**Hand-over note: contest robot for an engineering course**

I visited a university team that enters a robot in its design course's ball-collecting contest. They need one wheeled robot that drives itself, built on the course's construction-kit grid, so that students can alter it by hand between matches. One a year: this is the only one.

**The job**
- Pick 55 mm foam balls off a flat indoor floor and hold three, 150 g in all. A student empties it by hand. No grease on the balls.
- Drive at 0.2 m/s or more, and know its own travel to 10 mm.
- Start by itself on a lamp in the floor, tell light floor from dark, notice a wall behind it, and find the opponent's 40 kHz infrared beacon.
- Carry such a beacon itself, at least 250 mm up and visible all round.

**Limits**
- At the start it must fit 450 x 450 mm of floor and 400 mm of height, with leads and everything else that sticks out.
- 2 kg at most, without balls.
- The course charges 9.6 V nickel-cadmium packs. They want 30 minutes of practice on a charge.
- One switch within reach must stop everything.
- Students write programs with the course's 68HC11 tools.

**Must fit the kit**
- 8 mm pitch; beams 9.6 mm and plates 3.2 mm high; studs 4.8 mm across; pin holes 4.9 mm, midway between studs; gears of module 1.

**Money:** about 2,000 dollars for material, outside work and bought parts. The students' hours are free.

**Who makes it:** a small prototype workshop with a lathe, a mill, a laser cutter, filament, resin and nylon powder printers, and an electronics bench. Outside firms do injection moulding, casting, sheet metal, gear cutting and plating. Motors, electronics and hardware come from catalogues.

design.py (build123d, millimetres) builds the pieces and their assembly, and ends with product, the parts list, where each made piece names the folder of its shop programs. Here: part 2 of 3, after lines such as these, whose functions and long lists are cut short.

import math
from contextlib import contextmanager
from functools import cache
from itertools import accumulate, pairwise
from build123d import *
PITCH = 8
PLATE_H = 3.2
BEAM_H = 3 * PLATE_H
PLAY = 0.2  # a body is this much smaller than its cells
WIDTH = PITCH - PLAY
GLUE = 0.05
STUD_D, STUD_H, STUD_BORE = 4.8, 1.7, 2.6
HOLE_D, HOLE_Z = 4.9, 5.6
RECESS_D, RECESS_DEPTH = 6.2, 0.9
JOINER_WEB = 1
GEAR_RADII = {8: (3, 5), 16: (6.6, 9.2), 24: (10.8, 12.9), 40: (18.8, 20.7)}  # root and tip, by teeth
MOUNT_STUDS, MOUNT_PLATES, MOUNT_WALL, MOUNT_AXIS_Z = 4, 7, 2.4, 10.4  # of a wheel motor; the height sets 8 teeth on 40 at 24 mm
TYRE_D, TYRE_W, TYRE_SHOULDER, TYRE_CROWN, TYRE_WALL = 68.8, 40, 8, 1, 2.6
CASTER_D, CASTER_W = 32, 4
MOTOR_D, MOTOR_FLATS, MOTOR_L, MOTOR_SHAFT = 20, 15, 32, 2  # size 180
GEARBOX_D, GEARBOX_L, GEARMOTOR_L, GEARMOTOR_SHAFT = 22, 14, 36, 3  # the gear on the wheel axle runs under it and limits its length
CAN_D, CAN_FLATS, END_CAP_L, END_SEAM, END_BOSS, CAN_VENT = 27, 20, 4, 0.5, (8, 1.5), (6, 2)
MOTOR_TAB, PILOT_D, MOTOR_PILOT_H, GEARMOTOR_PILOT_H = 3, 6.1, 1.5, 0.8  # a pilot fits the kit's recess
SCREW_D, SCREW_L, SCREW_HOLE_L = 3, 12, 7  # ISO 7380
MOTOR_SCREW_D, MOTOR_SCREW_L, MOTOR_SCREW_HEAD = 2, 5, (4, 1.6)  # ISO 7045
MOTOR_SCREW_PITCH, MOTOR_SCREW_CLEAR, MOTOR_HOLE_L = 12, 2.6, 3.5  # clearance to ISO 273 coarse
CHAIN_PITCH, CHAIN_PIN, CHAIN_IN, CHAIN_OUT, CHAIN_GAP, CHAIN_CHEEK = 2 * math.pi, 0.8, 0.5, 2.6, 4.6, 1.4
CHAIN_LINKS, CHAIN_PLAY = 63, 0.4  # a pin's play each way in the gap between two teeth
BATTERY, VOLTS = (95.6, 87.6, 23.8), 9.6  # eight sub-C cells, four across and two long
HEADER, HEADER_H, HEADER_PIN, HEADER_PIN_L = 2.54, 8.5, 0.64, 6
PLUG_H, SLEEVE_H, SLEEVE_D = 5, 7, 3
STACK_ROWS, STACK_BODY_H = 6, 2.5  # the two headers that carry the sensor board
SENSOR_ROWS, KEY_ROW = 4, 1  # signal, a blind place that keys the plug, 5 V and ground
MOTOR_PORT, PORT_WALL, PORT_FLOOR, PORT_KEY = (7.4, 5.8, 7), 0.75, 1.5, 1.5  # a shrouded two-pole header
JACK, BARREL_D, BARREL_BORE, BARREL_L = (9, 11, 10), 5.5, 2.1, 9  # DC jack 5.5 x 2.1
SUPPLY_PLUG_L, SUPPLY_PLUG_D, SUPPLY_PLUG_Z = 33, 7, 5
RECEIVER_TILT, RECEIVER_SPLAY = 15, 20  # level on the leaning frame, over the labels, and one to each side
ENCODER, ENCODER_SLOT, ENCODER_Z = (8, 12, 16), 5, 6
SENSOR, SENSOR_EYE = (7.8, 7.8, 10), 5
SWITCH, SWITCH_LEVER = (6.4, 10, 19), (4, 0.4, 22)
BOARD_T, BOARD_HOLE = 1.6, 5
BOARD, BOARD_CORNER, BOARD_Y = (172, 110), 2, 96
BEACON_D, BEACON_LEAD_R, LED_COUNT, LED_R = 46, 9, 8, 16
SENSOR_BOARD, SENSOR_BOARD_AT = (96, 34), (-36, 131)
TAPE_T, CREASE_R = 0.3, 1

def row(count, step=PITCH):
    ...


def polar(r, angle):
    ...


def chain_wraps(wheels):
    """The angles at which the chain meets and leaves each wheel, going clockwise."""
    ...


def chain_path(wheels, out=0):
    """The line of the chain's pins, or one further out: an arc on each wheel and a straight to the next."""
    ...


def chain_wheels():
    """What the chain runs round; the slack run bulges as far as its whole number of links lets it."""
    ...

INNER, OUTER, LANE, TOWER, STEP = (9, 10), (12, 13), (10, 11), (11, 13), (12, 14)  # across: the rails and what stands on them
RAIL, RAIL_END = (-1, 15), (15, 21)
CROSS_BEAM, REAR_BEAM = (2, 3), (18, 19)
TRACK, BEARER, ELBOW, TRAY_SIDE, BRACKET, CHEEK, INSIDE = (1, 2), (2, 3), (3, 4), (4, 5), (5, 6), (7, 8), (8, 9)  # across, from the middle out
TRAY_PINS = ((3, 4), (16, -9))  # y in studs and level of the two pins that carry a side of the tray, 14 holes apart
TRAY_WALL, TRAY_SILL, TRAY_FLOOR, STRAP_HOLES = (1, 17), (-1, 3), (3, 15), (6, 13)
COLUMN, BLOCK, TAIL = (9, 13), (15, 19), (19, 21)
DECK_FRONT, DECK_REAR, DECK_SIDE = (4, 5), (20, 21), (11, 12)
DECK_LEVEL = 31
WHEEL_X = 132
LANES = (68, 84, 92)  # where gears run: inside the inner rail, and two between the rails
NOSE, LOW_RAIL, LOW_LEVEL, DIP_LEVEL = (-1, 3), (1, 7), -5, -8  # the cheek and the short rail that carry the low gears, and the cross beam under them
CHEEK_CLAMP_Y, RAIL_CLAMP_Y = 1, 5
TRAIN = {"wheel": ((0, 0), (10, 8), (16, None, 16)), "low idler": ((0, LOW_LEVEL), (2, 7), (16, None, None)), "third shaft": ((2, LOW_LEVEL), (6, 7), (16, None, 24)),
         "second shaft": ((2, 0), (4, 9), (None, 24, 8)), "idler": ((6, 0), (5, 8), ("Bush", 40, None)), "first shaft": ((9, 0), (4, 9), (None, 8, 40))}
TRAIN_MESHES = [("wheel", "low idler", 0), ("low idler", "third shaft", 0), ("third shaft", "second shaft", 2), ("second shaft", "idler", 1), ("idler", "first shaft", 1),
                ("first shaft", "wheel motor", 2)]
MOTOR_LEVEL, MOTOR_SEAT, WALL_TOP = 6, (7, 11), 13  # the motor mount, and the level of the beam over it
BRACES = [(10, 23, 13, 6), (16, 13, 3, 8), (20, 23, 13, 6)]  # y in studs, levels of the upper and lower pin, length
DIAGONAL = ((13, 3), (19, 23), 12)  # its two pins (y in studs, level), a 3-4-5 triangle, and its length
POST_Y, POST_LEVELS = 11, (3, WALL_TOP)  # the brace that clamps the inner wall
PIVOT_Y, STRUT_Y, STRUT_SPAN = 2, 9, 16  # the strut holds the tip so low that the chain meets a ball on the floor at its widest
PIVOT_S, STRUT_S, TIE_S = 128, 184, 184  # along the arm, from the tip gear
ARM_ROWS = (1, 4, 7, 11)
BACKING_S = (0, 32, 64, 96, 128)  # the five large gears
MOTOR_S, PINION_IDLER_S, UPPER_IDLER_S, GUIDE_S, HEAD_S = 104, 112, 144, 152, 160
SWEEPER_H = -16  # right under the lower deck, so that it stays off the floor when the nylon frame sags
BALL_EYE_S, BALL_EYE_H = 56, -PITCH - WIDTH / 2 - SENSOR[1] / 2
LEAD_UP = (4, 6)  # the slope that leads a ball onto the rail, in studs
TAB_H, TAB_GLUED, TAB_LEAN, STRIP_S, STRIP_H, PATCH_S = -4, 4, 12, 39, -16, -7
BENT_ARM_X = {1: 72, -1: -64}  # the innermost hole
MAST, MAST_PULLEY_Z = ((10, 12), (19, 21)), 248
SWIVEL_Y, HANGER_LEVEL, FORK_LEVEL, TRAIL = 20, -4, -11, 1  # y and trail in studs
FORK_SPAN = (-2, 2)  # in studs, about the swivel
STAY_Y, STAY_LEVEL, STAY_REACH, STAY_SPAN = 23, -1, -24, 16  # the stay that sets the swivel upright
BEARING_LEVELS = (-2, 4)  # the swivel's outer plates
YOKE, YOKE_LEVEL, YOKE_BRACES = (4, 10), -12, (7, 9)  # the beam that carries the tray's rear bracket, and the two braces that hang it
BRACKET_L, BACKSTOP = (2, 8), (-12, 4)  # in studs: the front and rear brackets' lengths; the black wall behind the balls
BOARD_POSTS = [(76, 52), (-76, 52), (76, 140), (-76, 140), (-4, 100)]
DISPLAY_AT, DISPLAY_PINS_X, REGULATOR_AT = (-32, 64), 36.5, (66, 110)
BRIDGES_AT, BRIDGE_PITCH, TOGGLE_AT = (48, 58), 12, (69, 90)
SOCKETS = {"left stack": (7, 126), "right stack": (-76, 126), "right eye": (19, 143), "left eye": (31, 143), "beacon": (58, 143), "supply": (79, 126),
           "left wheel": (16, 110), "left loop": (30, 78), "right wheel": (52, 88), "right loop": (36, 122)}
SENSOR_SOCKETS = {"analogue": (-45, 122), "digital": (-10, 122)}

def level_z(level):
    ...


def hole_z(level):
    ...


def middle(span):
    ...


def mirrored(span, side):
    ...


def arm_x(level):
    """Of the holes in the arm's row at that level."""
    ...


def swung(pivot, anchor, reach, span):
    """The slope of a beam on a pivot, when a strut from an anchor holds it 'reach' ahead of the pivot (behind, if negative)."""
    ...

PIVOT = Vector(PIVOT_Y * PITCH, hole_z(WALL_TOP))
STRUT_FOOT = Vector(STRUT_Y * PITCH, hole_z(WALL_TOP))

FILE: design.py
ARM_SLOPE = swung(PIVOT, STRUT_FOOT, PIVOT_S - STRUT_S, STRUT_SPAN)
STRUT_HEAD = PIVOT - Vector(polar(PIVOT_S - STRUT_S, ARM_SLOPE))
ARM = Pos(0, PIVOT.X, PIVOT.Y) * Rot(math.degrees(ARM_SLOPE), 0, 0) * Pos(0, -PIVOT_S, 2 * PITCH)
HANGER, STAY_HEAD = Vector(SWIVEL_Y * PITCH, hole_z(HANGER_LEVEL)), Vector(STAY_Y * PITCH, hole_z(STAY_LEVEL))
SWIVEL_SLOPE = swung(HANGER, STAY_HEAD, STAY_REACH, STAY_SPAN)
STAY_FOOT = HANGER - Vector(polar(STAY_REACH, SWIVEL_SLOPE))
SWIVEL = Pos(0, HANGER.X, HANGER.Y) * Rot(math.degrees(SWIVEL_SLOPE), 0, 0)
FORK = SWIVEL * Pos(0, 0, level_z(BEARING_LEVELS[0]) - PITCH / 2 - STUD_H + HOLE_Z)  # level 0 is the top of its round brick, under the thrust bush
CASTER_AXLE = FORK * Pos(0, TRAIL * PITCH, hole_z(FORK_LEVEL))
CASTER = Vector(CASTER_AXLE.position.Y, CASTER_AXLE.position.Z)
LEAN = math.asin((CASTER_D - TYRE_D) / 2 / CASTER.length) - math.atan2(CASTER.Y, CASTER.X)
POSE = Pos(0, 0, TYRE_D / 2) * Rot(math.degrees(LEAN), 0, 0)
BOARD_TOP = level_z(DECK_LEVEL + 3) + BOARD_T
STACK_TOP = BOARD_TOP + HEADER_H + STACK_BODY_H + BOARD_T

# The tray falls more steeply than the frame leans, so that each ball rolls on to the rear cross beam.
TRAY_HEAD, TRAY_FOOT = (Vector(y * PITCH, hole_z(level)) for y, level in TRAY_PINS)
TRAY_SLOPE = math.atan2(TRAY_FOOT.Y - TRAY_HEAD.Y, TRAY_FOOT.X - TRAY_HEAD.X)
TRAY = Pos(0, TRAY_HEAD.X, TRAY_HEAD.Y) * Rot(math.degrees(TRAY_SLOPE), 0, 0) * Pos(0, -(TRAY_WALL[0] + 1) * PITCH, 0)
PACK = TRAY * Pos(0, TRAY_FLOOR[1] * PITCH - BATTERY[1] / 2, level_z(-1))
WHEEL_MOTOR_AT = Vector(INNER[1] * PITCH - PLAY / 2 - MOUNT_WALL, middle(MOTOR_SEAT), level_z(MOTOR_LEVEL) + MOUNT_AXIS_Z)  # the middle of its face

FLOOR_EYES = {name: Vector(x, CROSS_BEAM[0] * PITCH + PLAY / 2 - SENSOR[1] / 2, hole_z(-6)) for name, x in (("left floor", 42), ("right floor", -42), ("start light", -20))}
SWITCH_AT = Vector(middle(BRACKET), (TRAY_PINS[1][0] - 1 + BRACKET_L[1]) * PITCH - PLAY / 2 + GLUE, level_z(TRAY_PINS[1][1]))

GEAR_X, IDLER_X, PINION_X = (arm_x(level) for level in reversed(ARM_ROWS[1:]))
# What the chain runs round (x, s, radius): tip, last large gear, the roots of the guide, head sprocket; and two bulges of the slack run.
CHAIN_WHEELS = [(GEAR_X, BACKING_S[0], 12), (GEAR_X, BACKING_S[-1], 12), (GEAR_X, GUIDE_S, GEAR_RADII[8][0] + CHAIN_IN), (IDLER_X, HEAD_S, 8)]
CHAIN_BULGES = [(47, 136, 28), (33, 70, 35)]


def meshed(turn, at, teeth, to, its_teeth):
    """How far a gear at 'to' is turned when it meshes with one at 'at'."""
    way = math.degrees(math.atan2(to[1] - at[1], to[0] - at[0]))
    return way + 180 + 180 / its_teeth - (turn - way) * teeth / its_teeth


# An arm's axles: place and teeth.
LOOP = {**{name: ((GEAR_X, s), 24) for name, s in zip(("tip", "second gear", "third gear", "loop", "fifth gear"), BACKING_S)},
        "pinion idler": ((IDLER_X, PINION_IDLER_S), 16), "loop motor": ((PINION_X, MOTOR_S), 8),
        "upper idler": ((IDLER_X, UPPER_IDLER_S), 16), "head": ((IDLER_X, HEAD_S), 16), "guide": ((GEAR_X, GUIDE_S), 8)}
LOOP_MESHES = [("loop", "pinion idler"), ("pinion idler", "loop motor"), ("pinion idler", "fifth gear"), ("fifth gear", "upper idler"), ("upper idler", "head")]
CHAIN_DRIVEN = [("loop", "tip"), ("loop", "second gear"), ("fifth gear", "third gear"), ("head", "guide")]


@cache
def loop_turns():
    """Each gear of an arm, turned so that its gaps take the chain's pins, which lie a true pitch apart, or its mate's teeth."""
    wheels = chain_wheels()
    ends = [0, *accumulate(edge.length for edge in chain_path(wheels))]
    seats = {name: (start, come, r) for name, start, (come, _), (*_, r) in zip(("tip", "fifth gear", "guide", "head"), ends[::2], chain_wraps(wheels), wheels)}
    seats |= {name: (ends[1] + LOOP[name][0][1], math.pi, wheels[0][2]) for name in ("second gear", "third gear", "loop")}
    play = {"guide": 0, "head": CHAIN_PLAY, "loop": CHAIN_PLAY}  # on the other gears a pin lies at the flank ahead of it
    turns = {name: math.degrees(come - (math.remainder(-start, CHAIN_PITCH) + play.get(name, -CHAIN_PLAY)) / r) - 180 / LOOP[name][1]
             for name, (start, come, r) in seats.items()}
    for idler, mate, share in (("pinion idler", "loop", 0.5), ("upper idler", "head", 0.7)):  # an idler stands in the backlash of its two meshes
        one, other = (meshed(turns[name], *LOOP[name], *LOOP[idler]) for name in ("fifth gear", mate))
        turns[idler] = one + share * math.remainder(other - one, 360 / LOOP[idler][1])
    return {**turns, "loop motor": meshed(turns["pinion idler"], *LOOP["pinion idler"], *LOOP["loop motor"])}


# ================================================================ book-keeping: copies, joins and steps
places, bodies, joins, joints, couples, drives, cables = {}, {"frame": []}, [], [], [], [], []
steps = [[]]
UP, DOWN, FRONT, REAR = (0, 0, 1), (0, 0, -1), (0, -1, 0), (0, 1, 0)


def point(at, frame=Location()):
    return [round(v, 4) for v in (POSE * frame * Pos(*at)).position]


def heading(way, frame=Location()):
    return [round(v, 6) for v in (POSE * frame * Pos(*way)).position - (POSE * frame).position]


def put(piece, place, way=UP, on=(), join="press", body="frame", frame=Location(), travel=20):
    """Adds a copy that comes from 'way' (or by a list of moves) and is joined to the copies in 'on'; gives its name."""
    places.setdefault(piece, []).append(POSE * frame * place)
    name = f"{piece}-{len(places[piece])}"
    bodies.setdefault(body, []).append(name)
    joins.extend([name, other, join] for other in on)
    if way in ("wound", "tied"):
        steps[-1].append({"put": [name], "in_place": way})
    elif way == "with the last":
        steps[-1][-1]["put"].append(name)
    elif isinstance(way, list):
        steps[-1].append({"put": [name], "path": [heading(move, frame) for move in way]})
    else:
        steps[-1].append({"put": [name], "from": heading(way, frame), "travel": travel})
    return name


def snap(piece, place, way, on, frame=Location()):
    """A pin into its beam, or a beam onto its pins."""
    return put(piece, place, way, on, "snap", frame=frame)


def pin_pair(first, second, way, beam, frame=Location()):
    """Two pins between the same two beams, at places whose X runs along the holes: a round one, and a diamond whose lands lie across that line."""
    return [snap("Pin", first, way, [beam], frame), snap("Diamond pin", second * Rot(0, 0, 90), way, [beam], frame)]


@contextmanager
def aside(name, *moves):
    """What is put inside is built on the bench, and goes in as one by these moves."""
    steps.append([])
    yield
    group = steps.pop()
    steps[-1] += [{"group": name, "steps": group}, {"put": [f"@{name}"], "path": [heading(move) for move in moves]}]


def hinge(name, at, axis, frame=Location(), on="frame", **more):
    joints.append({"name": name, "type": "hinge", "on": on, "moves": name, "at": point(at, frame), "axis": heading(axis, frame), **more})


class Grid:
    """A stud grid. What is laid on it is pressed onto the studs under it, or hung from the sockets over it."""

    def __init__(self, frame=Location(), body="frame"):
        self.frame, self.body, self.studs, self.sockets = frame, body, {}, {}

    def lay(self, kind, x, y, level, way=None, on=(), pins=()):
        wide, long = x[1] - x[0], y[1] - y[0]
        top = level + (3 if "beam" in kind or "brick" in kind else 1)
        cells = [(i, j) for i in range(*x) for j in range(*y)]
        under = [self.studs[*c, level] for c in cells if (*c, level) in self.studs]
        over = [self.sockets[*c, top] for c in cells if (*c, top) in self.sockets]
        place = Pos(middle(x), middle(y), level_z(level)) * Rot(0, 0, 90 * (long > wide))
        name = put(f"{kind} {min(wide, long)}x{max(wide, long)}", place, way or (DOWN if over else UP),
                   dict.fromkeys([*under, *over, *on]), body=self.body, frame=self.frame)
        joins.extend([name, pin, "snap"] for pin in pins)
        self.sockets.update({(*c, level): name for c in cells})
        self.studs.update({(*c, top): name for c in cells})
        return name

    def at(self, i, j, level):
        return self.sockets[i, j, level]


chassis = Grid()


def lay(kind, x, y, level, side=1, **more):
    return chassis.lay(kind, mirrored(x, side), y, level, **more)


def holed(x, y, level, side):
    """The chassis beam that has a hole at y."""
    return chassis.at(mirrored(x, side)[0], y, level)


def across(x, y, z, side=1, turn=0):
    """A place whose Z points outward along the wheel axle."""
    return Location(Plane((side * x, y, z), (0, 1, 0), (side, 0, 0))) * Rot(0, 0, side * turn)


def along(x, y, z):
    """A place whose Z points to the front."""
    return Pos(x, y, z) * Rot(90, 0, 0)


def upright(studs, x, hole, toward, side):
    """The place of a beam that stands on its end, with its first hole at 'hole' (y, z)."""
    way = (Vector(toward) - Vector(hole)).normalized()
    plane = Plane((side * x, *tuple(hole)[:2]), (0, way.X, way.Y), (0, -way.Y, way.X))
    return Location(plane) * Pos((studs - 2) * PITCH / 2, 0, -HOLE_Z)


def cross_brace(studs, x, y, level, side):
    """The place of a beam that stands on its end behind the cross beams whose rear faces are at y (in studs), with its first hole at that level."""
    return Location(Plane((x, (y + 0.5) * PITCH, hole_z(level)), UP, (-side, 0, 0))) * Pos((studs - 2) * PITCH / 2, 0, -HOLE_Z)


HAND = {1: "left", -1: "right"}  # the robot's own, looking along its arms
tags = {}  # copies that the product names again


# ================================================================ wheel drives
def train_gear(name, lane):
    """Place (y, z) and teeth of a gear in a wheel's train."""
    if name == "wheel motor":
        return (WHEEL_MOTOR_AT.Y, WHEEL_MOTOR_AT.Z), 8
    (y, level), _, carried = TRAIN[name]
    return (y * PITCH, hole_z(level)), carried[lane]


def train_turns():
    turns = {"wheel": 0}
    for first, second, lane in TRAIN_MESHES:
        turns[second] = meshed(turns[first], *train_gear(first, lane), *train_gear(second, lane))
    return turns


def low_bearing(x, y, clamp_y, face, side):
    """A beam hangs two plates under the one at the wheel axle's level; an upright is pinned across the four, on their outer face (1) or their inner (-1)."""
    for kind, level in (("Red plate", LOW_LEVEL + 4), ("Red plate", LOW_LEVEL + 3), ("Yellow beam", LOW_LEVEL)):
        lay(kind, x, y, level, side)
    way, levels = (side * face, 0, 0), (LOW_LEVEL, 0)
    ends = [(clamp_y * PITCH, hole_z(level)) for level in levels]
    pins = [snap("Pin", across(middle(x) + face * PITCH / 2, *at, side), way, [holed(x, clamp_y, level, side)]) for at, level in zip(ends, levels)]
    return lambda: snap("Red beam 1x4", upright(4, middle(x) + face * PITCH, *ends, side), way, pins)


def gearbox(side):
    """Axles and gears are threaded onto the outer rail; the inner rail shuts them in, and a plate ties the two. A cheek inside carries the two low gears."""
    hand, out, inward, turns = HAND[side], (side, 0, 0), (-side, 0, 0), train_turns()

    def shaft(name):
        (cells, start), at = TRAIN[name][1], train_gear(name, 0)[0]
        tags[hand, name] = put("Stop axle" if cells == 2 else f"Axle {cells}", across(start * PITCH, *at, side, turns[name]), inward, body=f"{hand} {name}", travel=75)
        hinge(f"{hand} {name}", (side * LANES[0 if cells == 2 else 2], *at), (1, 0, 0))

    def thread(names, lane, way):
        for name in names:
            at, what = train_gear(name, lane)
            if what:
                piece = what if isinstance(what, str) else f"Gear {what}"
                tags[hand, name, lane] = put(piece, across(LANES[lane], *at, side, turns[name]), way, [tags[hand, name]], body=f"{hand} {name}", travel=45)

    through = [name for name in TRAIN if name != "low idler"]
    with aside(f"{hand} gearbox", (side * 30, 0, 0)):
        lay("Red beam", OUTER, RAIL, 0, side)
        low_bearing(OUTER, LOW_RAIL, RAIL_CLAMP_Y, 1, side)()
        for name in through:
            shaft(name)
        for lane in (2, 1):
            thread(through, lane, inward)
        lay("Red beam", INNER, RAIL, 0, side, way=[(-side * 40, 0, 0)])
        thread(through, 0, inward)
        with aside(f"{hand} cheek", (-side * 30, 0, 0)):
            lay("Red beam", CHEEK, NOSE, 0, side)
            clamp = low_bearing(CHEEK, NOSE, CHEEK_CLAMP_Y, -1, side)
            shaft("low idler")
            thread(["low idler"], 0, out)
            clamp()
        lay("Red plate", (INNER[0], OUTER[1]), (12, 20), -1, side)
        for x in (INNER, OUTER):
            lay("Red beam", x, RAIL_END, 0, side)
        lay("Yellow beam", INNER, RAIL, 3, side)
        lay("Yellow plate", OUTER, NOSE, 3, side)
        nose = lay("Red beam", OUTER, NOSE, 4, side)
        put("Encoder", Pos(side * (OUTER[0] * PITCH + PLAY / 2 - ENCODER[0] / 2), 0, ENCODER_Z), UP, [nose], "glue")


def wheel_motor(side):
    # Screwed into a mount that stands in the inner wall, over the first gear, which its pinion turns
    hand, out, turn = HAND[side], (side, 0, 0), train_turns()["wheel motor"]
    (x, y, z), body = WHEEL_MOTOR_AT, f"{hand} wheel motor"
    with aside(body, (0, 0, 30)):
        seat = Pos(side * middle(INNER), y, level_z(MOTOR_LEVEL)) * Rot(0, 0, side * 90)
        mount = put("Motor mount", seat, on=[holed(INNER, MOTOR_SEAT[0], MOTOR_LEVEL - 3, side)])
        chassis.studs.update({(mirrored(INNER, side)[0], j, WALL_TOP): mount for j in range(*MOTOR_SEAT)})
        motor = put("Wheel motor", across(x, y, z, side), (-side, 0, 0), travel=25)
        shaft = put("Wheel rotor", across(x, y, z, side, turn), "with the last", body=body)
        for offset in row(2, MOTOR_SCREW_PITCH):
            put("Motor screw", across(x + MOUNT_WALL, y + offset, z, side), out)
        pinion = put("Wheel pinion", across(LANES[2], y, z, side, turn), out, [shaft], body=body)
    hinge(body, (side * x, y, z), (1, 0, 0))
    tags[hand, "wheel motor", 2] = pinion
    for driver, follower, lane in TRAIN_MESHES:
        couples.append({"follows": f"{hand} {follower}", "drive": f"{hand} {driver}", "ratio": -train_gear(driver, lane)[1] / train_gear(follower, lane)[1],
                        "between": [tags[hand, follower, lane], tags[hand, driver, lane]]})
    # On the bridge's 7.9 V: 3600 rpm, and 10 mN m at stall, through 45:1 in six greased meshes at 48%; the tyre slips first
    drives.append({"joint": f"{hand} wheel", "by": [motor, shaft], "rated": 0.05, "peak": 0.17, "speed": 480})


def wheel(side):
    hand, out = HAND[side], (side, 0, 0)
    body, shaft = f"{hand} wheel", [tags[hand, "wheel"]]
    put("Bush", across(OUTER[1] * PITCH + PITCH / 2, 0, 0, side), out, shaft, body=body, travel=50)
    with aside(f"{hand} tyre", (side * 50, 0, 0)):
        hub = put("Hub", across(WHEEL_X, 0, 0, side), on=shaft, body=body)
        tags[hand, "tyre"] = put("Tyre", across(WHEEL_X, 0, 0, side), out, [hub], body=body, travel=45)  # stretched on, not pressed


# ================================================================ frame
def tray():
    """A chute for three balls in line, on two tiled rails between two walls; it is pinned to a bracket at each end of each wall.

    A sill of bricks at its head takes the ball that drops from the chains.
    """
    chute = Grid(TRAY)
    with aside("tray", (0, 0, 80)):
        for y in range(*TRAY_FLOOR, 6):
            tags["tray"] = chute.lay("Red plate", (-TRAY_SIDE[1], TRAY_SIDE[1]), (y, y + 6), -1)
        for side in HAND:
            out, wall = (side, 0, 0), mirrored(TRAY_SIDE, side)
            tags[side, "wall"] = chute.lay("Yellow beam", wall, TRAY_WALL, 0)
            for (y, level), studs, colour in zip(TRAY_PINS, BRACKET_L, ("Yellow", "Red")):
                pin = snap("Pin", across(TRAY_SIDE[1] * PITCH, y * PITCH, hole_z(level), side), out, [tags[side, "wall"]])
                lay(f"{colour} beam", BRACKET, (y - 1, y - 1 + studs), level, side, way=out, pins=[pin])
            for colour, y, level in (("Black", TRAY_WALL, 3), ("Red", TRAY_WALL, 6), ("Red", (3, 9), 9), ("Black", (9, 17), 9), ("Red", (4, 8), 12), ("Black", (8, 16), 12),
                                     ("Red", (6, 8), 15), ("Black", (8, 16), 15)):
                chute.lay(f"{colour} beam", wall, y, level)
            chute.lay("Black beam", wall, (TRAY_FLOOR[1], TRAY_WALL[1]), -3)  # the battery's stop
        for side in HAND:
            chute.lay("Red beam", mirrored(TRACK, side), (TRAY_SILL[0], TRAY_FLOOR[1]), 0)
            for y in range(TRAY_SILL[0], TRAY_FLOOR[1], 8):
                chute.lay("Red tile", mirrored(TRACK, side), (y, y + 8), 3)
        chute.lay("Red plate", (-ELBOW[1], ELBOW[1]), TRAY_SILL, -1)
        chute.lay("Red brick", (-TRACK[0], TRACK[0]), TRAY_SILL, 0)
        for side in HAND:
            chute.lay("Red beam", mirrored(BEARER, side), TRAY_SILL, 0)
            chute.lay("Yellow beam", mirrored(ELBOW, side), TRAY_SILL, 0)


def front_cross_member():
    """Dips under the tray and the two cheeks. A pinned brace at each end holds the stack shut, and its lowest beam carries the sensors that look at the floor."""
    (y, level), step = TRAY_PINS[0], (BRACKET[0], CHEEK[0])
    for side in HAND:
        for k in range(level - 3, DIP_LEVEL, -3):
            lay("Red beam", step, CROSS_BEAM, k, side)
        lay("Red plate", CHEEK, (1, CROSS_BEAM[1]), level - 1, side)
        lay("Yellow beam", (BRACKET[1], CHEEK[1]), CROSS_BEAM, level, side)
    dip = lay("Red beam", (-CHEEK[1], CHEEK[1]), CROSS_BEAM, DIP_LEVEL)
    for side in HAND:
        x = side * step[1] * PITCH
        lay("Red plate", INNER, (1, CROSS_BEAM[1]), MOTOR_LEVEL, side)
        arm_rest = lay("Red beam", (BRACKET[0], OUTER[1]), CROSS_BEAM, level + 3, side)
        pins = [snap("Pin", along(x, y * PITCH, hole_z(k)), REAR, [beam]) for k, beam in ((DIP_LEVEL, dip), (level + 3, arm_rest))]
        snap("Red beam 1x8", cross_brace(8, x, y, DIP_LEVEL, side), [(0, 9, 0), (0, 0, 80)], pins)
    for at in FLOOR_EYES.values():
        put("Light sensor", Pos(at), FRONT, [dip], "glue")


def inner_wall(side):
    """Rises round the motor mount to a top beam, whose doubler takes the arm's pivot; a pinned post clamps the stack."""
    out, inward, between = (side, 0, 0), (-side, 0, 0), (CROSS_BEAM[1], MOTOR_SEAT[0])
    wheel_motor(side)
    for kind, x, y, level in (("Blue beam", INNER, between, MOTOR_LEVEL), ("Yellow plate", INNER, between, MOTOR_LEVEL + 3),
                              ("Yellow beam", INNER, between, WALL_TOP - 3), ("Red beam", (BRACKET[1], INNER[1]), CROSS_BEAM, WALL_TOP - 3)):
        lay(kind, x, y, level, side)
    with aside(f"{HAND[side]} top beam", (0, 0, 30)):
        top = lay("Red beam", INNER, (0, MOTOR_SEAT[1] + 1), WALL_TOP, side)
        pins = pin_pair(*(across(INNER[0] * PITCH, y * PITCH, PIVOT.Y, side) for y in (PIVOT_Y + 1, PIVOT_Y + 2)), inward, top)
        lay("Red beam", INSIDE, (PIVOT_Y - 1, PIVOT_Y + 3), WALL_TOP, side, way=inward, pins=pins)
    foot, head = ((POST_Y * PITCH, hole_z(level)) for level in POST_LEVELS)
    pins = [snap("Pin", across(INNER[0] * PITCH, *at, side), inward, [holed(INNER, POST_Y, level, side)]) for at, level in zip((foot, head), POST_LEVELS)]
    snap("Red beam 1x6", upright(6, middle(INSIDE), foot, head, side), [(-side * 10, 0, 0), (0, 0, 70)], pins)


def rear_cross_member():
    """Two cross beams and a wall, at which the balls stop. A block under each side holds caster and tray, and is clamped to them by a yoke on two pinned braces."""
    foot, block = TRAY_PINS[1][1], (BEARER[0], BRACKET[1])
    for side in HAND:
        lay("Red plate", BRACKET, TAIL, foot + 3, side)
        lay("Red plate", block, TAIL, HANGER_LEVEL - 1, side)
    caster()
    for side in HAND:
        for kind, x, level in (("Red beam", BRACKET, HANGER_LEVEL), ("Red beam", BRACKET, STAY_LEVEL), ("Red plate", block, STAY_LEVEL + 3)):
            lay(kind, x, TAIL, level, side)
    for kind, x, y in (("Black", (-13, 3), TAIL[0]), ("Blue", (3, 13), TAIL[0]), ("Blue", (-13, -3), TAIL[0] + 1), ("Blue", (-3, 13), TAIL[0] + 1)):
        lay(f"{kind} beam", x, (y, y + 1), 3)
    for level in (6, 9):
        lay("Black beam", BACKSTOP, (TAIL[0], TAIL[0] + 1), level)
    for side in HAND:
        y = TAIL[1]
        yoke = lay("Red beam", YOKE, (y - 1, y), YOKE_LEVEL, side)
        for x in (side * cell for cell in YOKE_BRACES):
            pins = [snap("Pin", along(x * PITCH, y * PITCH, hole_z(level)), REAR, [beam]) for level, beam in ((YOKE_LEVEL, yoke), (3, chassis.at(x, y - 1, 3)))]
            snap("Red beam 1x8", cross_brace(8, x * PITCH, y, YOKE_LEVEL, side), REAR, pins)
        # Its lever points down, so that it stands 4 mm behind the rest of the leaning frame
        switch = Pos(side * SWITCH_AT.X, SWITCH_AT.Y, SWITCH_AT.Z + SWITCH[2]) * Rot(0, 180, 0)
        put("Bump switch", switch, REAR, [holed(BRACKET, TAIL[0], foot, side)], "glue")


def battery():
    """Lies under the tray's floor, between the front cross member and two stops; two ties that open again hang it from the tray's walls."""
    drop = 50 * Vector(0, -math.sin(TRAY_SLOPE), -math.cos(TRAY_SLOPE))  # once clear of its stops, straight down behind the cross member
    pack = put("Battery", Pos(), [(0, 0, -7), tuple(drop)], frame=PACK)
    for y in STRAP_HOLES:
        put("Cable tie", Pos(0, y * PITCH, 0), "tied", [pack, *(tags[side, "wall"] for side in HAND)], "tie", frame=TRAY)


def tower(side):
    """The side wall with the column, one stud thick, that carries the deck; upright and diagonal braces are pinned across the stacks."""
    out, (*ends, studs) = (side, 0, 0), DIAGONAL
    low, high = [(y * PITCH, hole_z(level)) for y, level in ends]
    pin = snap("Pin", across(LANE[0] * PITCH, *low, side), out, [holed(INNER, *ends[0], side)])
    brace = snap(f"Red beam 1x{studs}", upright(studs, middle(LANE), low, high, side), [(side * PITCH, 0, 0), (0, 66, 88)], [pin])
    lay("Red beam", TOWER, REAR_BEAM, 3, side)
    lay("Red beam", DECK_SIDE, (11, 21), ends[1][1], side, way=out, pins=[snap("Pin", across(LANE[1] * PITCH, *high, side), out, [brace])])
    for kind, x, y, level in (
            ("Blue beam", STEP, (9, 10), 3), ("Red beam", OUTER, (10, 18), 3),
            ("Yellow beam", STEP, (9, 10), 6), ("Blue beam", OUTER, (10, 20), 6), ("Red beam", OUTER, (9, 21), 9),
            ("Black plate", OUTER, COLUMN, 12), ("Yellow plate", OUTER, (13, 21), 12), ("Yellow beam", OUTER, (9, 21), 13),
            ("Black plate", OUTER, COLUMN, 16), ("Red beam", OUTER, COLUMN, 17), ("Red beam", OUTER, COLUMN, 20), ("Blue beam", OUTER, COLUMN, 23),
            ("Yellow plate", OUTER, BLOCK, 16), ("Yellow plate", OUTER, BLOCK, 17),
            ("Red brick", STEP, BLOCK, 18), ("Red brick", STEP, BLOCK, 21), ("Blue beam", STEP, REAR_BEAM, 24),
            ("Red beam", OUTER, TAIL, 16), ("Red beam", OUTER, TAIL, 19), ("Red plate", OUTER, TAIL, 22), ("Blue beam", OUTER, TAIL, 23),
            ("Red plate", TOWER, COLUMN, 26), ("Red plate", TOWER, TAIL, 26), ("Red plate", TOWER, COLUMN, 27)):
        lay(kind, x, y, level, side)
    face = OUTER[1] * PITCH
    for k, (y, upper, lower, studs) in enumerate(BRACES):
        pins = [snap("Pin", across(face, y * PITCH, hole_z(level), side), out, [holed(OUTER, y, level, side)]) for level in (upper, lower)]
        top = (y * PITCH, hole_z(upper))
        foot = (y * PITCH, hole_z(upper) - (studs - 2) * PITCH)
        snap(f"Yellow beam 1x{studs}", upright(studs, face + PITCH / 2, *((foot, top) if k else (top, foot)), side), out, pins)


def deck():
    """A rim of beams on two cross beams; it is pressed onto the columns as one."""
    with aside("deck", (0, 0, 40)):
        lay("Yellow plate", (2, 4), COLUMN, DECK_LEVEL - 4)
        for y in ((9, 10), (12, 13)):
            lay("Red beam", (-13, 3), y, DECK_LEVEL - 3)
            lay("Red beam", (3, 13), y, DECK_LEVEL - 3)
        for side in HAND:
            lay("Red beam", DECK_SIDE, (DECK_FRONT[1], DECK_REAR[1]), DECK_LEVEL, side)
            lay("Blue beam", OUTER, COLUMN, DECK_LEVEL, side)
            lay("Yellow beam", OUTER, (COLUMN[0], DECK_REAR[1]), DECK_LEVEL + 3, side)
            for y in ((4, 8), (17, 21)):
                lay("Yellow plate", (9, 13), y, DECK_LEVEL - 1, side)
        for x, y in (((-14, 2), DECK_FRONT), ((2, 14), DECK_FRONT), ((-11, 1), DECK_REAR), ((1, 11), DECK_REAR)):
            lay("Red beam", x, y, DECK_LEVEL)
        for kind, x, y in (("Yellow beam", (-3, 3), DECK_FRONT), ("Black beam", (-12, 4), DECK_REAR), ("Yellow beam", (4, 10), DECK_REAR)):
            lay(kind, x, y, DECK_LEVEL + 3)
        for kind, level in (("Red brick", DECK_LEVEL - 4), ("Red brick", DECK_LEVEL - 7), ("Yellow plate", DECK_LEVEL - 8)):
            lay(kind, TOWER, (4, 8), level, -1)  # a block hangs under one front corner only
    y, z = DECK_FRONT[0] * PITCH, hole_z(DECK_LEVEL)
    for side, x in BENT_ARM_X.items():
        pins = pin_pair(*(along(x + side * k * PITCH, y, z) for k in (1, 4)), FRONT, chassis.at(x // PITCH + side, DECK_FRONT[0], DECK_LEVEL))
        snap("Bent arm", Location(Plane((x, y - PITCH / 2, z), (side, 0, 0), (0, -side, 0))), FRONT, pins)

def caster():
    """A fork on a cross axle, which turns in holed plates; a hanger and a stay on each side hold these upright, and the lowest takes the weight."""
    bearing, fork = Grid(SWIVEL), Grid(FORK, "caster")
    lower, upper = BEARING_LEVELS
    turning, rolling = {"body": "caster", "frame": SWIVEL}, {"body": "caster wheel", "frame": CASTER_AXLE}
    with aside("caster", (0, 0, 3), (0, 90, 0)):
        cheeks = {side: bearing.lay("Red beam", mirrored(TRACK, side), (-1, 5), 0) for side in HAND}
        for level in range(-1, lower - 1, -1):
            bearing.lay("Grey holed plate", (-2, 2), (-1, 1), level)
        shaft = [put("Axle 5", Pos(0, 0, level_z(lower) - PITCH / 2 - STUD_H - BEAM_H), DOWN, travel=45, **turning)]
        put("Half bush", Pos(0, 0, level_z(0) + STUD_H + PITCH / 4), UP, shaft, **turning)
        put("Half bush", Pos(0, 0, level_z(lower) - PITCH / 4), DOWN, shaft, **turning)
        for level in range(3, upper + 1):
            bearing.lay("Grey holed plate", (-2, 2), (-1, 1), level)
        fork.lay("Yellow round brick", (-1, 1), (-1, 1), -3, DOWN, shaft)
        fork.lay("Yellow plate", FORK_SPAN, FORK_SPAN, -4)
        for side in HAND:
            for kind, y, level in (("Red plate", FORK_SPAN, -5), ("Red beam", FORK_SPAN, FORK_LEVEL + 3), ("Red beam", (TRAIL - 1, TRAIL + 1), FORK_LEVEL)):
                fork.lay(kind, mirrored(TRACK, side), y, level)
        with aside("caster wheel", (0, 0, -30)):
            rim = put("Pulley", across(0, 0, 0), **rolling)
            tags["caster tyre"] = put("Caster tyre", across(0, 0, 0), (1, 0, 0), [rim], **rolling)  # stretched on, not pressed
        spacers = [put("Half bush", across(3 * PITCH / 4, 0, 0, side), DOWN, **rolling) for side in HAND]
        put("Axle 4", across(-2 * PITCH, 0, 0), (1, 0, 0), [rim, *spacers], travel=35, **rolling)
        for side, cheek in cheeks.items():
            out = (side, 0, 0)
            pivot, foot = (snap("Pin", across(TRACK[1] * PITCH, at.X, at.Y, side), out, [cheek]) for at in (HANGER, STAY_FOOT))
            lay("Red beam", BEARER, TAIL, HANGER_LEVEL, side, way=out, pins=[pivot])
            lay("Red beam", BEARER, TAIL, STAY_LEVEL, side)
            stay = snap("Yellow beam 1x4", upright(4, middle(BEARER), STAY_FOOT, STAY_HEAD, side), out, [foot])
            head = snap("Pin", across(BEARER[1] * PITCH, STAY_HEAD.X, STAY_HEAD.Y, side), out, [stay])
            lay("Red beam", ELBOW, (STAY_Y - 5, STAY_Y + 1), STAY_LEVEL, side, way=out, pins=[head])
            lay("Red beam", ELBOW, TAIL, HANGER_LEVEL, side)
    hinge("caster", (0, 0, 0), UP, SWIVEL)
    hinge("caster wheel", (0, 0, 0), (1, 0, 0), CASTER_AXLE, on="caster")


# ================================================================ collector arms
def arm_mount(side):
    """A pin in the wall's doubler and one in a strut behind it; each takes one of the arm's connectors."""
    inward = (-side, 0, 0)
    pin = snap("Pin", across(INNER[0] * PITCH, STRUT_FOOT.X, STRUT_FOOT.Y, side), inward, [holed(INNER, STRUT_Y, WALL_TOP, side)])
    strut = snap("Red beam 1x4", upright(4, middle(INSIDE), STRUT_FOOT, STRUT_HEAD, side), [(-side * 10, 0, 0), (0, 0, 60)], [pin])
    holders = ((PIVOT_S, PIVOT, holed(INSIDE, PIVOT_Y, WALL_TOP, side)), (STRUT_S, STRUT_HEAD, strut))
    return {s: snap("Pin", across(INSIDE[0] * PITCH, at.X, at.Y, side), inward, [holder]) for s, at, holder in holders}


def arm_hole(x, s, h):
    """The place of a pin in an arm; a round pin's slot lies across the arm, so that the ball's squeeze meets its stiff side."""
    return Pos(x, s, h) * Rot(0, 0, 90)


def arm(side):
    """Built on the bench: rows of beams on their sides, the gears on top, the motor under them, and the chain round the gears.

    A lower deck of beams is pinned under the two inner rows, as a second bearing for their axles. Its tiled rail stands out under
    the chain: the two rails are 51.2 apart, so a ball rides on their edges and can't slip out underneath.
    """
    hand, mounts = HAND[side], arm_mount(side)
    on_edge = Location(Plane((side * LANE[0] * PITCH - side * HOLE_Z, 0, 0), (0, 1, 0), (-side, 0, 0))) * Pos(0, -PITCH / 2, 0)
    stack, under = Grid(ARM * on_edge), Grid(ARM * Pos(0, 0, -PITCH) * on_edge)
    outer, motor_row, idler_row, gear_row = ARM_ROWS
    inlay = [("Red beam", (-1, 9)), ("Red beam", (9, 25))] if side > 0 else [("Red beam", (0, 2)), ("Blue beam", (2, 12)), ("Yellow beam", (12, 24))]
    bed = [("Yellow beam", (-1, 15)), ("Red beam", (15, 19)), ("Yellow beam", (19, 23))] if side > 0 else [("Yellow beam", (0, 16)), ("Yellow beam", (16, 24))]
    turn = {name: Rot(0, 0, angle if side > 0 else 180 - angle) for name, angle in loop_turns().items()}
    spot = {name: Pos(side * x, s) for name, ((x, s), _) in LOOP.items()}
    gears, shafts = {}, {}

    def on_axle(piece, name, h, way=UP, travel=20):
        return put(piece, spot[name] * Pos(0, 0, h) * turn[name], way, shafts.get(name, ()), body=f"{hand} {name}", frame=ARM, travel=travel)

    with aside(f"{hand} arm", (-side * 10, 0, 0), (0, 0, 100)):
        for level, pieces in (
                (outer - 1, [("Yellow plate", (13, 21))]),
                (outer, [("Red beam", (4, 16)), ("Yellow beam", (16, 24))]),
                (motor_row, bed),
                (idler_row, inlay),
                (gear_row - 1, [("Yellow plate", (-1, 7)), ("Yellow plate", (7, 13)), ("Yellow plate", (13, 21))]),
                (gear_row, [("Yellow beam", (-1, 15)), ("Yellow beam", (15, 21))]),
                (gear_row + 3, [("Green tile", (2, 10))])):
            for kind, s in pieces:
                stack.lay(kind, s, (0, 1), level)
        tags["arm"], tags[side, "tail"] = stack.at(0, 0, gear_row), stack.at(TIE_S // PITCH, 0, idler_row)
        for kind, s, level, holes in (("Blue beam", (-1, 3), gear_row, (1, 2)), ("Black beam", (3, 15), gear_row, (5, 14)),
                                      ("Black beam", (15, 21), gear_row, (17, 20)), ("Black beam", (15, 25), idler_row, (17, 22))):
            pins = pin_pair(*(arm_hole(side * arm_x(level), k * PITCH, -PITCH / 2) for k in holes), DOWN, stack.at(holes[0], 0, level), ARM)
            under.lay(kind, s, (0, 1), level, (0, side, 0), pins=pins)
        for kind, s, rise in (("Green plate", (4, 10), 3), ("Black plate", (10, 16), 3), ("Green slope", LEAD_UP, 4), ("Green plate", (6, 12), 4), ("Black plate", (12, 16), 4),
                              ("Green tile", (6, 10), 5), ("Black tile", (10, 16), 5)):
            under.lay(kind, s, (0, 1), gear_row + rise)
        for s, mount in mounts.items():
            pin = snap("Pin", arm_hole(side * IDLER_X, s, -1.5 * PITCH), DOWN, [under.at(s // PITCH, 0, idler_row)], ARM)
            snap("Connector", Pos(side * IDLER_X, s, -2 * PITCH) * Rot(0, 0, 90 - side * 90), DOWN, [pin, mount], ARM)

        for name, h, piece in (("tip", SWEEPER_H - PITCH / 2, "Axle 5"), ("pinion idler", -PITCH / 2, "Stop axle"),
                               *((name, -1.5 * PITCH, "Long stop axle") for name in LOOP if name not in ("tip", "pinion idler", "loop motor"))):
            shafts[name] = [on_axle(piece, name, h, DOWN, 50)]
        on_axle("Sweeper", "tip", SWEEPER_H, DOWN, 30)

        face, holder = spot["loop motor"] * Pos(0, 0, -WIDTH / 2), stack.at(MOTOR_S // PITCH, 0, motor_row)
        for s in row(2, 2 * PITCH):
            put("Limiter", face * Pos(0, s), UP, [holder], frame=ARM)
        motor = put("Loop motor", face, DOWN, frame=ARM)
        shafts["loop motor"] = [on_axle("Loop shaft", "loop motor", -WIDTH / 2, "with the last")]
        for s in row(2, 2 * PITCH):
            put("Screw", face * Pos(0, s, WIDTH - RECESS_DEPTH), frame=ARM)
        drives.append({"joint": f"{hand} loop", "by": [motor, *shafts["loop motor"]], "rated": 0.05, "peak": 0.15, "speed": 650})  # 325 rpm on 7.9 V, through 3:1

        for name, (_, teeth) in LOOP.items():
            gears[name] = on_axle("Loop pinion" if name == "loop motor" else f"Gear {teeth}", name, PITCH)
            hinge(f"{hand} {name}", spot[name].position, UP, ARM)
        on_axle("Bush", "tip", 2 * PITCH)
        chain = put("Chain", Pos(0, 0, PITCH) * Rot(0, 90 - side * 90, 0), "wound", frame=ARM)

        # The ball sensor under the right arm looks across at its lamp under the left.
        flank = arm_x(gear_row) + HOLE_Z - BEAM_H - PLATE_H
        eye = Location(Plane((side * (flank + SENSOR[2]), BALL_EYE_S, BALL_EYE_H), (0, 1, 0), (side, 0, 0)))
        put("Light sensor", eye, DOWN, [under.at(BALL_EYE_S // PITCH, 0, gear_row)], "glue", frame=ARM)
        if side < 0:
            rise = math.degrees(math.atan2(PLATE_H, 2 * PITCH - PLAY))
            on_slope = Pos(PLATE_H - flank, LEAD_UP[0] * PITCH + PLAY / 2, TAB_H) * Rot(0, 0, -rise) * Location(Plane((TAPE_T, TAB_GLUED, 0), FRONT, (-1, 0, 0)))
            put("Tape tab", on_slope * Rot(0, 0, TAB_LEAN), [(20, -4, 0)], [under.at(LEAD_UP[0], 0, gear_row + 4)], "glue", frame=ARM)
            put("Tape strip", across(2 * PLATE_H - flank, STRIP_S, STRIP_H), (1, 0, 0), [under.at(LEAD_UP[1], 0, gear_row + 5)], "glue", frame=ARM, travel=3)
        else:
            put("Tape strip", Location(Plane((PINION_X + 1, PATCH_S, -WIDTH / 2), (0, 1, 0), DOWN)), [(0, 0, -3), (40, 0, 0)], [stack.at(0, 0, motor_row)], "glue", frame=ARM)

    for driver, follower in LOOP_MESHES:
        couples.append({"follows": f"{hand} {follower}", "drive": f"{hand} {driver}", "ratio": -LOOP[driver][1] / LOOP[follower][1], "between": [gears[follower], gears[driver]]})
    for driver, follower in CHAIN_DRIVEN:
        couples.append({"follows": f"{hand} {follower}", "drive": f"{hand} {driver}", "between": [gears[follower], gears[driver]], "belt": chain})


def arm_tie():
    """A beam across the arms' tails, behind their pivots: a ball between the tips squeezes it, and presses each pivot against its wall."""
    pins = [snap("Pin", arm_hole(side * IDLER_X, TIE_S, PITCH / 2), UP, [tags[side, "tail"]], ARM) for side in HAND]
    snap("Black beam 1x16", Location(Plane((-PITCH / 2, TIE_S - HOLE_Z, PITCH), (1, 0, 0), REAR)), UP, pins, ARM)


# ================================================================ controller and mast
MOTOR_PORTS = ("left wheel", "left loop", "right wheel", "right loop")
PLUGS = {"right encoder": ("analogue", 0), "right bump": ("analogue", 1), "start light": ("analogue", 3), "ball lamp": ("analogue", 4), "right floor": ("analogue", 5),
         "left bump": ("analogue", 7), "left floor": ("analogue", 9), "ball": ("digital", 6), "left encoder": ("digital", 7),
         **{name: (name, 0) for name in ("beacon", *MOTOR_PORTS)}}
WAYS = {"analogue": 16, "digital": 8}
DRIVEN = ("beacon", *MOTOR_PORTS)  # what takes the battery's voltage has a port of its own kind
SPLAY = {"left eye": RECEIVER_SPLAY, "right eye": -RECEIVER_SPLAY}
STACKS = ("right stack", "left stack")
BRIDGES = [(BRIDGES_AT[0] + x, BRIDGES_AT[1]) for x in row(len(MOTOR_PORTS), BRIDGE_PITCH)]
LABELS = {"left loop": (-7, 0, 0), "right wheel": (-10, 0, 0), "left wheel": (4, 4, 60), "right loop": (-9, 2, 10), "left floor": (-3, -2, 0)}  # x and z on its plug, and its lean


def socket_piece(name):
    return "Motor port" if name in DRIVEN else "Port" if name in SPLAY else f"{name.split()[-1].capitalize()} socket"


def way_at(socket_name, way):
    if socket_name in SENSOR_SOCKETS:
        x, y = SENSOR_SOCKETS[socket_name]
        return x + row(WAYS[socket_name], HEADER)[way], y, STACK_TOP + HEADER_H
    return *SOCKETS[socket_name], BOARD_TOP + (MOTOR_PORT[2] if socket_name in DRIVEN else JACK[2] if socket_name == "supply" else HEADER_H)


def electronics():
    """The controller is glued to five round bricks, and comes off with them; the sensor board and the display are stacked on it.

    Every lead ends in a keyed plug, and some plugs carry a label.
    """
    posts = [lay("Grey round brick", (x // PITCH, x // PITCH + 1), (y // PITCH, y // PITCH + 1), DECK_LEVEL) for x, y in BOARD_POSTS]
    x, y = DISPLAY_AT
    with aside("controller", (0, 0, 30)):
        board = [put("Controller", Pos(0, BOARD_Y, BOARD_TOP - BOARD_T), on=posts, join="glue")]
        sockets = {name: put(socket_piece(name), Pos(*at, BOARD_TOP) * Rot(0, 0, SPLAY.get(name, 0)), UP, board, "solder") for name, at in SOCKETS.items()}
        for piece, at in (("Regulator", REGULATOR_AT), ("Main switch", TOGGLE_AT), *(("Motor bridge", at) for at in BRIDGES)):
            put(piece, Pos(*at, BOARD_TOP), UP, board, "solder")
        header = put("Display socket", Pos(x + DISPLAY_PINS_X, y, BOARD_TOP), UP, board, "solder")
        put("Display", Pos(x, y, BOARD_TOP + HEADER_H), UP, [header])
        put("Display glass", Pos(x - 2, y, BOARD_TOP + HEADER_H + BOARD_T), "with the last")
    with aside("sensor board", (0, 0, 20)):
        board = [put("Sensor board", Pos(*SENSOR_BOARD_AT, STACK_TOP - BOARD_T))]
        for name in STACKS:
            joins.append([put("Stack header", Pos(*way_at(name, 0)), DOWN, board, "solder"), sockets[name], "press"])
        sockets |= {name: put(socket_piece(name), Pos(*at, STACK_TOP), UP, board, "solder") for name, at in SENSOR_SOCKETS.items()}
    for name, angle in SPLAY.items():
        put("Receiver", Pos(*way_at(name, 0)) * Rot(0, 0, angle), UP, [sockets[name]])
    plugs = {name: put("Motor plug" if name in DRIVEN else "Plug", Pos(*way_at(*at)), UP, [sockets[at[0]]]) for name, at in PLUGS.items()}
    for name, (x, z, lean) in LABELS.items():
        front = (MOTOR_PORT[1] - PLAY) / 2 - PORT_WALL if name in DRIVEN else SENSOR_ROWS * HEADER / 2
        put("Tape flag", Pos(*way_at(*PLUGS[name])) * along(x, -front, z) * Rot(0, 0, lean), [(0, -3, 0), (0, 0, 40)], [plugs[name]], "glue")
    put("Supply plug", Pos(*way_at("supply", 0)), UP, [sockets["supply"]])


def mast():
    """Two axles and a joiner; the beacon's board lies on a deep pulley at the top, under a dome."""
    foot = [lay("Yellow round brick", *MAST, DECK_LEVEL + 3)]
    at, z = Pos(middle(MAST[0]), middle(MAST[1])), level_z(DECK_LEVEL + 3)
    lower = [put("Axle 12", at * Pos(0, 0, z), UP, foot)]
    put("Bush", at * Pos(0, 0, z + BEAM_H + STUD_H + WIDTH / 2), UP, lower, travel=90)
    z += 12 * PITCH - PLAY + JOINER_WEB / 2
    joiner = [put("Axle joiner", at * Pos(0, 0, z), UP, lower)]
    upper = [put("Axle 8", at * Pos(0, 0, z + JOINER_WEB / 2 - PLAY), UP, joiner)]
    seat = [put("Large pulley", at * Pos(0, 0, MAST_PULLEY_Z), UP, upper, travel=25)]
    head = at * Pos(0, 0, MAST_PULLEY_Z + WIDTH / 2)
    with aside("beacon", (0, 0, 20)):
        board = [put("Beacon board", head, on=seat, join="glue")]
        for k in range(LED_COUNT):
            put("Infrared diode", head * Rot(0, 0, 360 * k / LED_COUNT) * Pos(LED_R, 0, BOARD_T), UP, board, "solder")
    put("Dome", head * Pos(0, 0, BOARD_T), UP, upper)


def build():
    for side in HAND:
        gearbox(side)
    tray()
    front_cross_member()
    rear_cross_member()
    for side in HAND:
        inner_wall(side)
        arm(side)
        tower(side)
    arm_tie()
    deck()
    electronics()
    mast()
    battery()
    for side in HAND:
        wheel(side)
    wiring()


# ================================================================ leads
LEAD_D = 1.3  # thickness of a flat lead of two or three cores, drawn as one
SIGNAL_D, CORE_D, SUPPLY_D = 1, 1.2, 2.2  # one core of a switch's pair, of a motor's and of the battery's
GAP_Y = (BOARD_Y + BOARD[1] / 2 + DECK_REAR[0] * PITCH) / 2  # the slot between the controller and the deck's rear beam


def on_arm(x, s, h):
    return (ARM * Pos(x, s, h)).position


def lead(colour, d, points, leaves, arrives):
    """A lead through these points; between its ends it heads from the point before to the one after."""
    points = [Vector(at) for at in points]
    ways = [leaves, *((b - a).normalized() + (c - b).normalized() for a, b, c in zip(points, points[1:], points[2:])), arrives]
    cables.append({"d": d, "finish": f"{colour} plastic", "through": [["frame", point(at), heading(Vector(way).normalized())] for at, way in zip(points, ways)]})


def pair(colours, d, points, apart, ends, leaves, arrives):
    """Two cores side by side, which part for their own terminals."""
    points, apart = [Vector(at) for at in points], Vector(apart)
    cores = [[], []]
    for before, at, after in zip([points[0] - Vector(leaves), *points], points, [*points[1:], Vector(ends[0][0])]):
        way = ((at - before).normalized() + (after - at).normalized()).normalized()
        apart = (apart - way * apart.dot(way)).normalized()
        for core, side in zip(cores, (1, -1)):
            core.append(at + apart * side * (d / 2 + PLAY))
    ends = sorted(ends, key=lambda end: -apart.dot(Vector(end[0])))
    for colour, core, end in zip(colours, cores, ends):
        lead(colour, d, [*core, *end], leaves, arrives)


def plug_top(name):
    return Vector(way_at(*PLUGS[name])) + (0, 0, PLUG_H + SLEEVE_H)


def down_the_slot(name, x=None):
    """From a plug, over its neighbours and down behind the controller."""
    top = plug_top(name)
    x = top.X if x is None else x
    over = [(top.X + (x - top.X) / 5, top.Y + PITCH, top.Z + 6), (x, GAP_Y - 4, top.Z - 8)] if PLUGS[name][0] in SENSOR_SOCKETS else [
        ((top.X + x) / 2, (top.Y + GAP_Y) / 2 + 1, top.Z + PITCH), (x, GAP_Y + 2, top.Z)]
    return [top, *over, (x, GAP_Y, BOARD_TOP), (x, GAP_Y, level_z(DECK_LEVEL - 4))]


# Electrics
#   9.6 V rail: eight NiCd cells, 1.4 Ah, with a fuse in the pack; the red and black pair; a DC plug with plus inside its barrel, which fits
#     nothing but its jack; a 3 A fuse; the main switch, which stops everything. 1.7 A with all four motors at their rated load, 2.9 A stalled.
#     It feeds the four L293 bridges and the beacon.
#   5 V rail: L7805 on a sink, 0.4 A, for the logic, the display, the sensors and the receivers. The memory keeps the program without it:
#     under 4.6 V a supervisor holds the processor in reset and the memory off the bus.
#   Motors: a bridge chip each (1 A, 2 W) with four clamp diodes, and a red and black pair to a polarised port. Stalled behind its
#     bridge, a wheel motor draws 0.56 A and a loop motor 0.67 A, which puts 1.5 W into the chip, its sink and its ground plane.
#   Sensor board: on two headers, which bring it 5 V and ground, the select lines of its two multiplexers and the data bus for its input buffer.
#   Encoders: left on digital way 7, right on analogue way 0. Bump switches: left on analogue 7, right on analogue 1.
#   Start light: analogue 3. Ball sensor: digital 6, its lamp on analogue 4. Floor sensors: right on analogue 5, left on 9.
#     A switch has a pair; each light sensor has one lead of three cores: signal, 5 V and ground. A blind place keys their plugs.
#   Receivers: plugged straight into two timer inputs. Beacon: 80 mA, chopped by a BD139 at 40 kHz, which a counter divides from the bus clock
#     while the processor lets it run; over the two-core lead beside the mast.
#   No brakes and no fan. The reset button and the match timer take the bridges' enable lines low.
def wiring():
    orange, yellow, grey, green, red, black = "#c8642a", "#d8b45a", "#b9c2d6", "#4d7a58", "#a8261e", "#1c1c20"
    encoder_x, encoder_z = OUTER[0] * PITCH - ENCODER[0] / 2, ENCODER_Z + ENCODER[2]
    # The three leads that drop between the arms keep to the side, clear of the rising ball and of the chain
    ball_run = {side: [on_arm(side * 44, s, -14) for s in (GUIDE_S, MOTOR_S)] + [on_arm(side * GEAR_X, BALL_EYE_S + SENSOR[0] / 2, BALL_EYE_H)] for side in HAND}
    down_the_arm = on_arm(0, 0, 0) - on_arm(0, 1, 0)
    for name, colour, through, arrives in (
            ("start light", grey, [(-60, 120, 151), (-69, 114, 168), (-80, 104, 179), (-95, 88, 181), (-115, 70, 168), (-122, 54, 141), (-118, 42, 115), (-88, 20, 112),
                                   (-53, 14, 104), (-34, 23, 90), (-29, 36, 74), (-30, 37, 54), (-35, 26, 42), (-36, 13, 33), (-36, 9, 10), (-25, 11, -5), FLOOR_EYES["start light"]], DOWN),
            ("right encoder", orange, [(-67, 115, 144), (-75, 102, 133), (-86, 86, 122), (-102, 60, 113), (-126, 49, 101), (-150, 42, 91), (-162, 42, 78), (-152, 44, 68),
                                       (-134, 48, 64), (-117, 44, 50), (-104, 20, 42), (-94, 4, 34), (-encoder_x, 0, encoder_z)], DOWN),
            ("left encoder", grey, [(5, 121, 144), (24, 119, 144), (48, 106, 139), (74, 82, 125), (96, 55, 114), (110, 48, 102), (108, 40, 80), (102, 24, 58), (95, 5, 36),
                                    (encoder_x, 0, encoder_z)], DOWN),
            ("left floor", green, [(-38, 117, 147), (-28, 106, 145), (-8, 92, 132), (8, 74, 124), (23, 50, 122), (26, 28, 116), (25, 25, 100), (28, 31, 85), (29, 37, 72),
                                   (30, 37, 54), (35, 26, 42), (41, 13, 31), (42, 11, 8), FLOOR_EYES["left floor"]], DOWN),
            ("ball", orange, [(-6, 116, 145), (0, 103, 148), (7, 92, 141), (13, 76, 129), (17, 50, 126), (16, 28, 118), (9, 24, 106), (-8, 22, 97), (-22, 28, 90), (-27, 43, 83),
                              (-33, 55, 74), (-38, 61, 60), (-42, 53, 51), *ball_run[-1]], down_the_arm)):
        lead(colour, LEAD_D, [plug_top(name), *through], UP, arrives)
    for side, through in (
            (1, [plug_top("left bump"), (-42, 120, 149), (-24, 112, 149), (6, 97, 134), (46, 80, 130), (76, 68, 126), (98, 58, 116), (112, 52, 104), (116, 52, 72), (118, 56, 32),
                 (110, 58, -4), (102, 84, -14), (96, 130, -15), (88, 168, -14), (74, 186, -4), (58, 189, 3)]),
            (-1, [*down_the_slot("right bump", -68), (-68, 166, 62), (-58, 182, 42), (-47, 189, 28), (-44, 190, 12)])):
        top = Vector(side * SWITCH_AT.X, SWITCH_AT.Y + SWITCH[1] / 2, SWITCH_AT.Z + SWITCH[2])
        tabs = [[top + (2 * (side > 0), dy, 10), top + (0, dy, 0)] for dy in row(2, HEADER)]
        pair((orange, yellow), SIGNAL_D, through, (1, 0, 0), tabs, UP, DOWN)

    # The rest go down behind the controller, but for the left loop's
    lead(grey, LEAD_D, [*down_the_slot("ball lamp"), (-24, 164, 72), (50, 163, 70), (66, 130, 66), (54, 92, 58), (44, 62, 53), *ball_run[1]], UP, down_the_arm)
    lead(green, LEAD_D, [*down_the_slot("right floor", -48), (-49, 146, 62), (-52, 124, 54), (-50, 92, 52), (-44, 56, 44), (-41, 24, 38), (-41, 11, 22), (-42, 12, 0),
                         FLOOR_EYES["right floor"]], UP, DOWN)
    for side, hand in HAND.items():
        x, y, z = WHEEL_MOTOR_AT - (MOTOR_L + MOTOR_TAB / 2, 0, -1)
        tabs = [[(side * x, y + offset + 3, z + 10 - offset / 2), (side * x, y + offset, z)] for offset in row(2, MOTOR_D / 2)]
        through = [(side * x, y, z) for x, y, z in ((56, 162, 48), (62, 136, 40), (54, 110, 38), (47, 92, 38))]
        pair((red, black), CORE_D, [*down_the_slot(f"{hand} wheel", 9 if side > 0 else 49), (26 if side > 0 else 10, 168, 56 + 3 * side), *through], (1, 0, 0), tabs, UP, DOWN)
        s, h = MOTOR_S - CAN_D / 2 - MOTOR_TAB, END_CAP_L / 2 - WIDTH / 2 - GEARMOTOR_L
        tabs = [[on_arm(side * PINION_X + offset, s - reach, h) for reach in (6, 0)] for offset in row(2, CAN_FLATS / 2)]
        through = [plug_top("left loop"), (38, 80, 137), (70, 64, 120), (98, 51, 110), (108, 46, 92), (100, 40, 60), (100, 20, 38), (94, -12, 30), (86, -30, 17), (72, -37, 8)] if side > 0 else [
            *down_the_slot("right loop", 42), (10, 172, 66), (-54, 164, 62), (-67, 130, 54), (-60, 92, 47), (-48, 56, 39), (-45, 22, 33), (-46, 0, 25), (-43, -27, 14), (-52, -39, 8)]
        pair((red, black), CORE_D, through, (0, 1, 0) if side > 0 else (1, 0, 0), tabs, UP, -down_the_arm)

    x, y = middle(MAST[0]) - BEACON_LEAD_R, middle(MAST[1])
    lead("#8a4a2a", LEAD_D, [plug_top("beacon"), (54, 144, 137), (48, 146, 150), (56, 146, 173), (68, 150, 190), (71, 156, 209), (78, 172, 221), (84, 187, 236), (85, 188, 251),
                             (84, 180, 263), (81, 168, 271), (x, y, 265), (x, y, MAST_PULLEY_Z + WIDTH / 2 + BOARD_T)], UP, DOWN)
    x, y, z = way_at("supply", 0)
    through = [(x + SUPPLY_PLUG_L, y, z + SUPPLY_PLUG_Z), (122, 127, 114), (127, 129, 96), (133, 131, 75), (148, 135, 55), (174, 145, 29), (196, 155, -1), (199, 162, -21),
               (185, 170, -39), (158, 178, -51), (129, 184, -52), (98, 186, -36), (84, 160, -29), (84, 110, -30), (81, 86, -30), (71, 74, -29)]
    # Ends in the pack's side, between its ties, so that pack and lead drop out together.
    tails = [[(PACK * Pos(BATTERY[0] / 2 + x, y, -BATTERY[2] / 2)).position for x in (10, 0)] for y in row(2, 2 * SUPPLY_D)]
    pair((red, black), SUPPLY_D, through, (0, 1, 0), tails, (1, 0, 0), (-1, 0, 0))


# ================================================================ what each piece is
COLOURS = {"Red": "#b5241c", "Yellow": "#e6be2e", "Blue": "#1f4596", "Black": "#1c1c20", "Green": "#2c7a3a", "Grey": "#7887a8", "White": "#e6e9f0"}
DYES = {"Bent arm": "Blue", "Hub": "White", "Dome": "White", "Axle joiner": "Grey", "Connector": "Black", "Motor mount": "Red",
        "Axle": "Black", "Stop axle": "Black", "Long stop axle": "Black", "Pin": "Black", "Diamond pin": "Black"}  # by the start of a name that has no colour; the rest are grey
OTHERS = {"Tape flag": ("card", "#c9cfdd plastic"), "Tape tab": ("card", "#dde2ec plastic"), "Tape strip": ("card", "#c9cfdd plastic"),  # paper tape
          # In sintered nylon a wheel's axle would sag by 4 mm, its third shaft would twist and the mast would snap
          **{f"Axle {cells}": ("aluminium 6061-T6", "black anodised aluminium") for cells in (6, 8, 10, 12)},
          "Controller": ("FR4", "#10241a plastic"), "Sensor board": ("FR4", "#10241a plastic"), "Beacon board": ("FR4", "#1f6a35 plastic")}
WHEEL_MOTOR, LOOP_MOTOR, LCD = "DC motor size 180, 9 V, 4100 rpm, 0.7 A at stall", "DC gear motor, 22 mm gearbox on a flat-sided can, 9 V, 370 rpm, 0.85 A at stall", "LCD module 16 x 2, 5 V 2 mA"
BOUGHT = {
    "Wheel motor": {"bought": WHEEL_MOTOR, "finish": "zinc steel", "grams": 24,
                    "threads": [{"male": False, "d": MOTOR_SCREW_D, "pitch": 0.4, "from": [x, 0, 0], "to": [x, 0, -MOTOR_HOLE_L]} for x in row(2, MOTOR_SCREW_PITCH)]},
    "Wheel rotor": {"bought": WHEEL_MOTOR, "finish": "steel", "grams": 9},
    "Loop motor": {"bought": LOOP_MOTOR, "finish": "#5f7468 paint", "grams": 52,
                   "threads": [{"male": False, "d": SCREW_D, "pitch": 0.5, "from": [0, y, 0], "to": [0, y, -SCREW_HOLE_L]} for y in (-PITCH, PITCH)]},
    "Loop shaft": {"bought": LOOP_MOTOR, "finish": "steel", "grams": 4},
    "Screw": {"bought": f"ISO7380 M{SCREW_D}x{SCREW_L}", "finish": "blackened steel"},
    "Limiter": {"bought": "compression limiter for M3, 4.9 x 6.9", "material": "brass", "finish": "brass", "grams": 0.6},
    "Motor screw": {"bought": f"ISO7045 M{MOTOR_SCREW_D}x{MOTOR_SCREW_L}", "finish": "blackened steel"},
    "Tyre": {"bought": "balloon tyre 68.8 x 40 for a 43 mm rim", "material": "rubber NR", "finish": "black rubber", "grams": 35},
    "Caster tyre": {"bought": "tyre 32 x 4 for a 24 mm pulley", "material": "rubber NR", "finish": "black rubber", "grams": 1.7},
    "Cable tie": {"bought": "releasable cable tie 300 x 3.6, 130 N", "material": "PA6", "finish": "black plastic", "grams": 1.5, "flexible": True},
    # The links are sold as a chain and snap together by hand; the loop is one piece on the frame
    "Chain": {"bought": f"link chain for module 1 gears, 6.3 mm pitch, {CHAIN_LINKS} snap links, endless", "material": "acetal (POM)", "finish": "#17171b plastic", "grams": 7},
    "Battery": {"bought": "NiCd battery pack, 8 cells, 9.6 V 1.4 Ah, with 4 A resettable fuse", "finish": "black plastic", "grams": 420},
    "Analogue socket": {"bought": "socket strip 4 x 16, 2.54 mm, 3 A, one row blind", "finish": "black plastic", "grams": 5},
    "Digital socket": {"bought": "socket strip 4 x 8, 2.54 mm, 3 A, one row blind", "finish": "black plastic", "grams": 2.5},
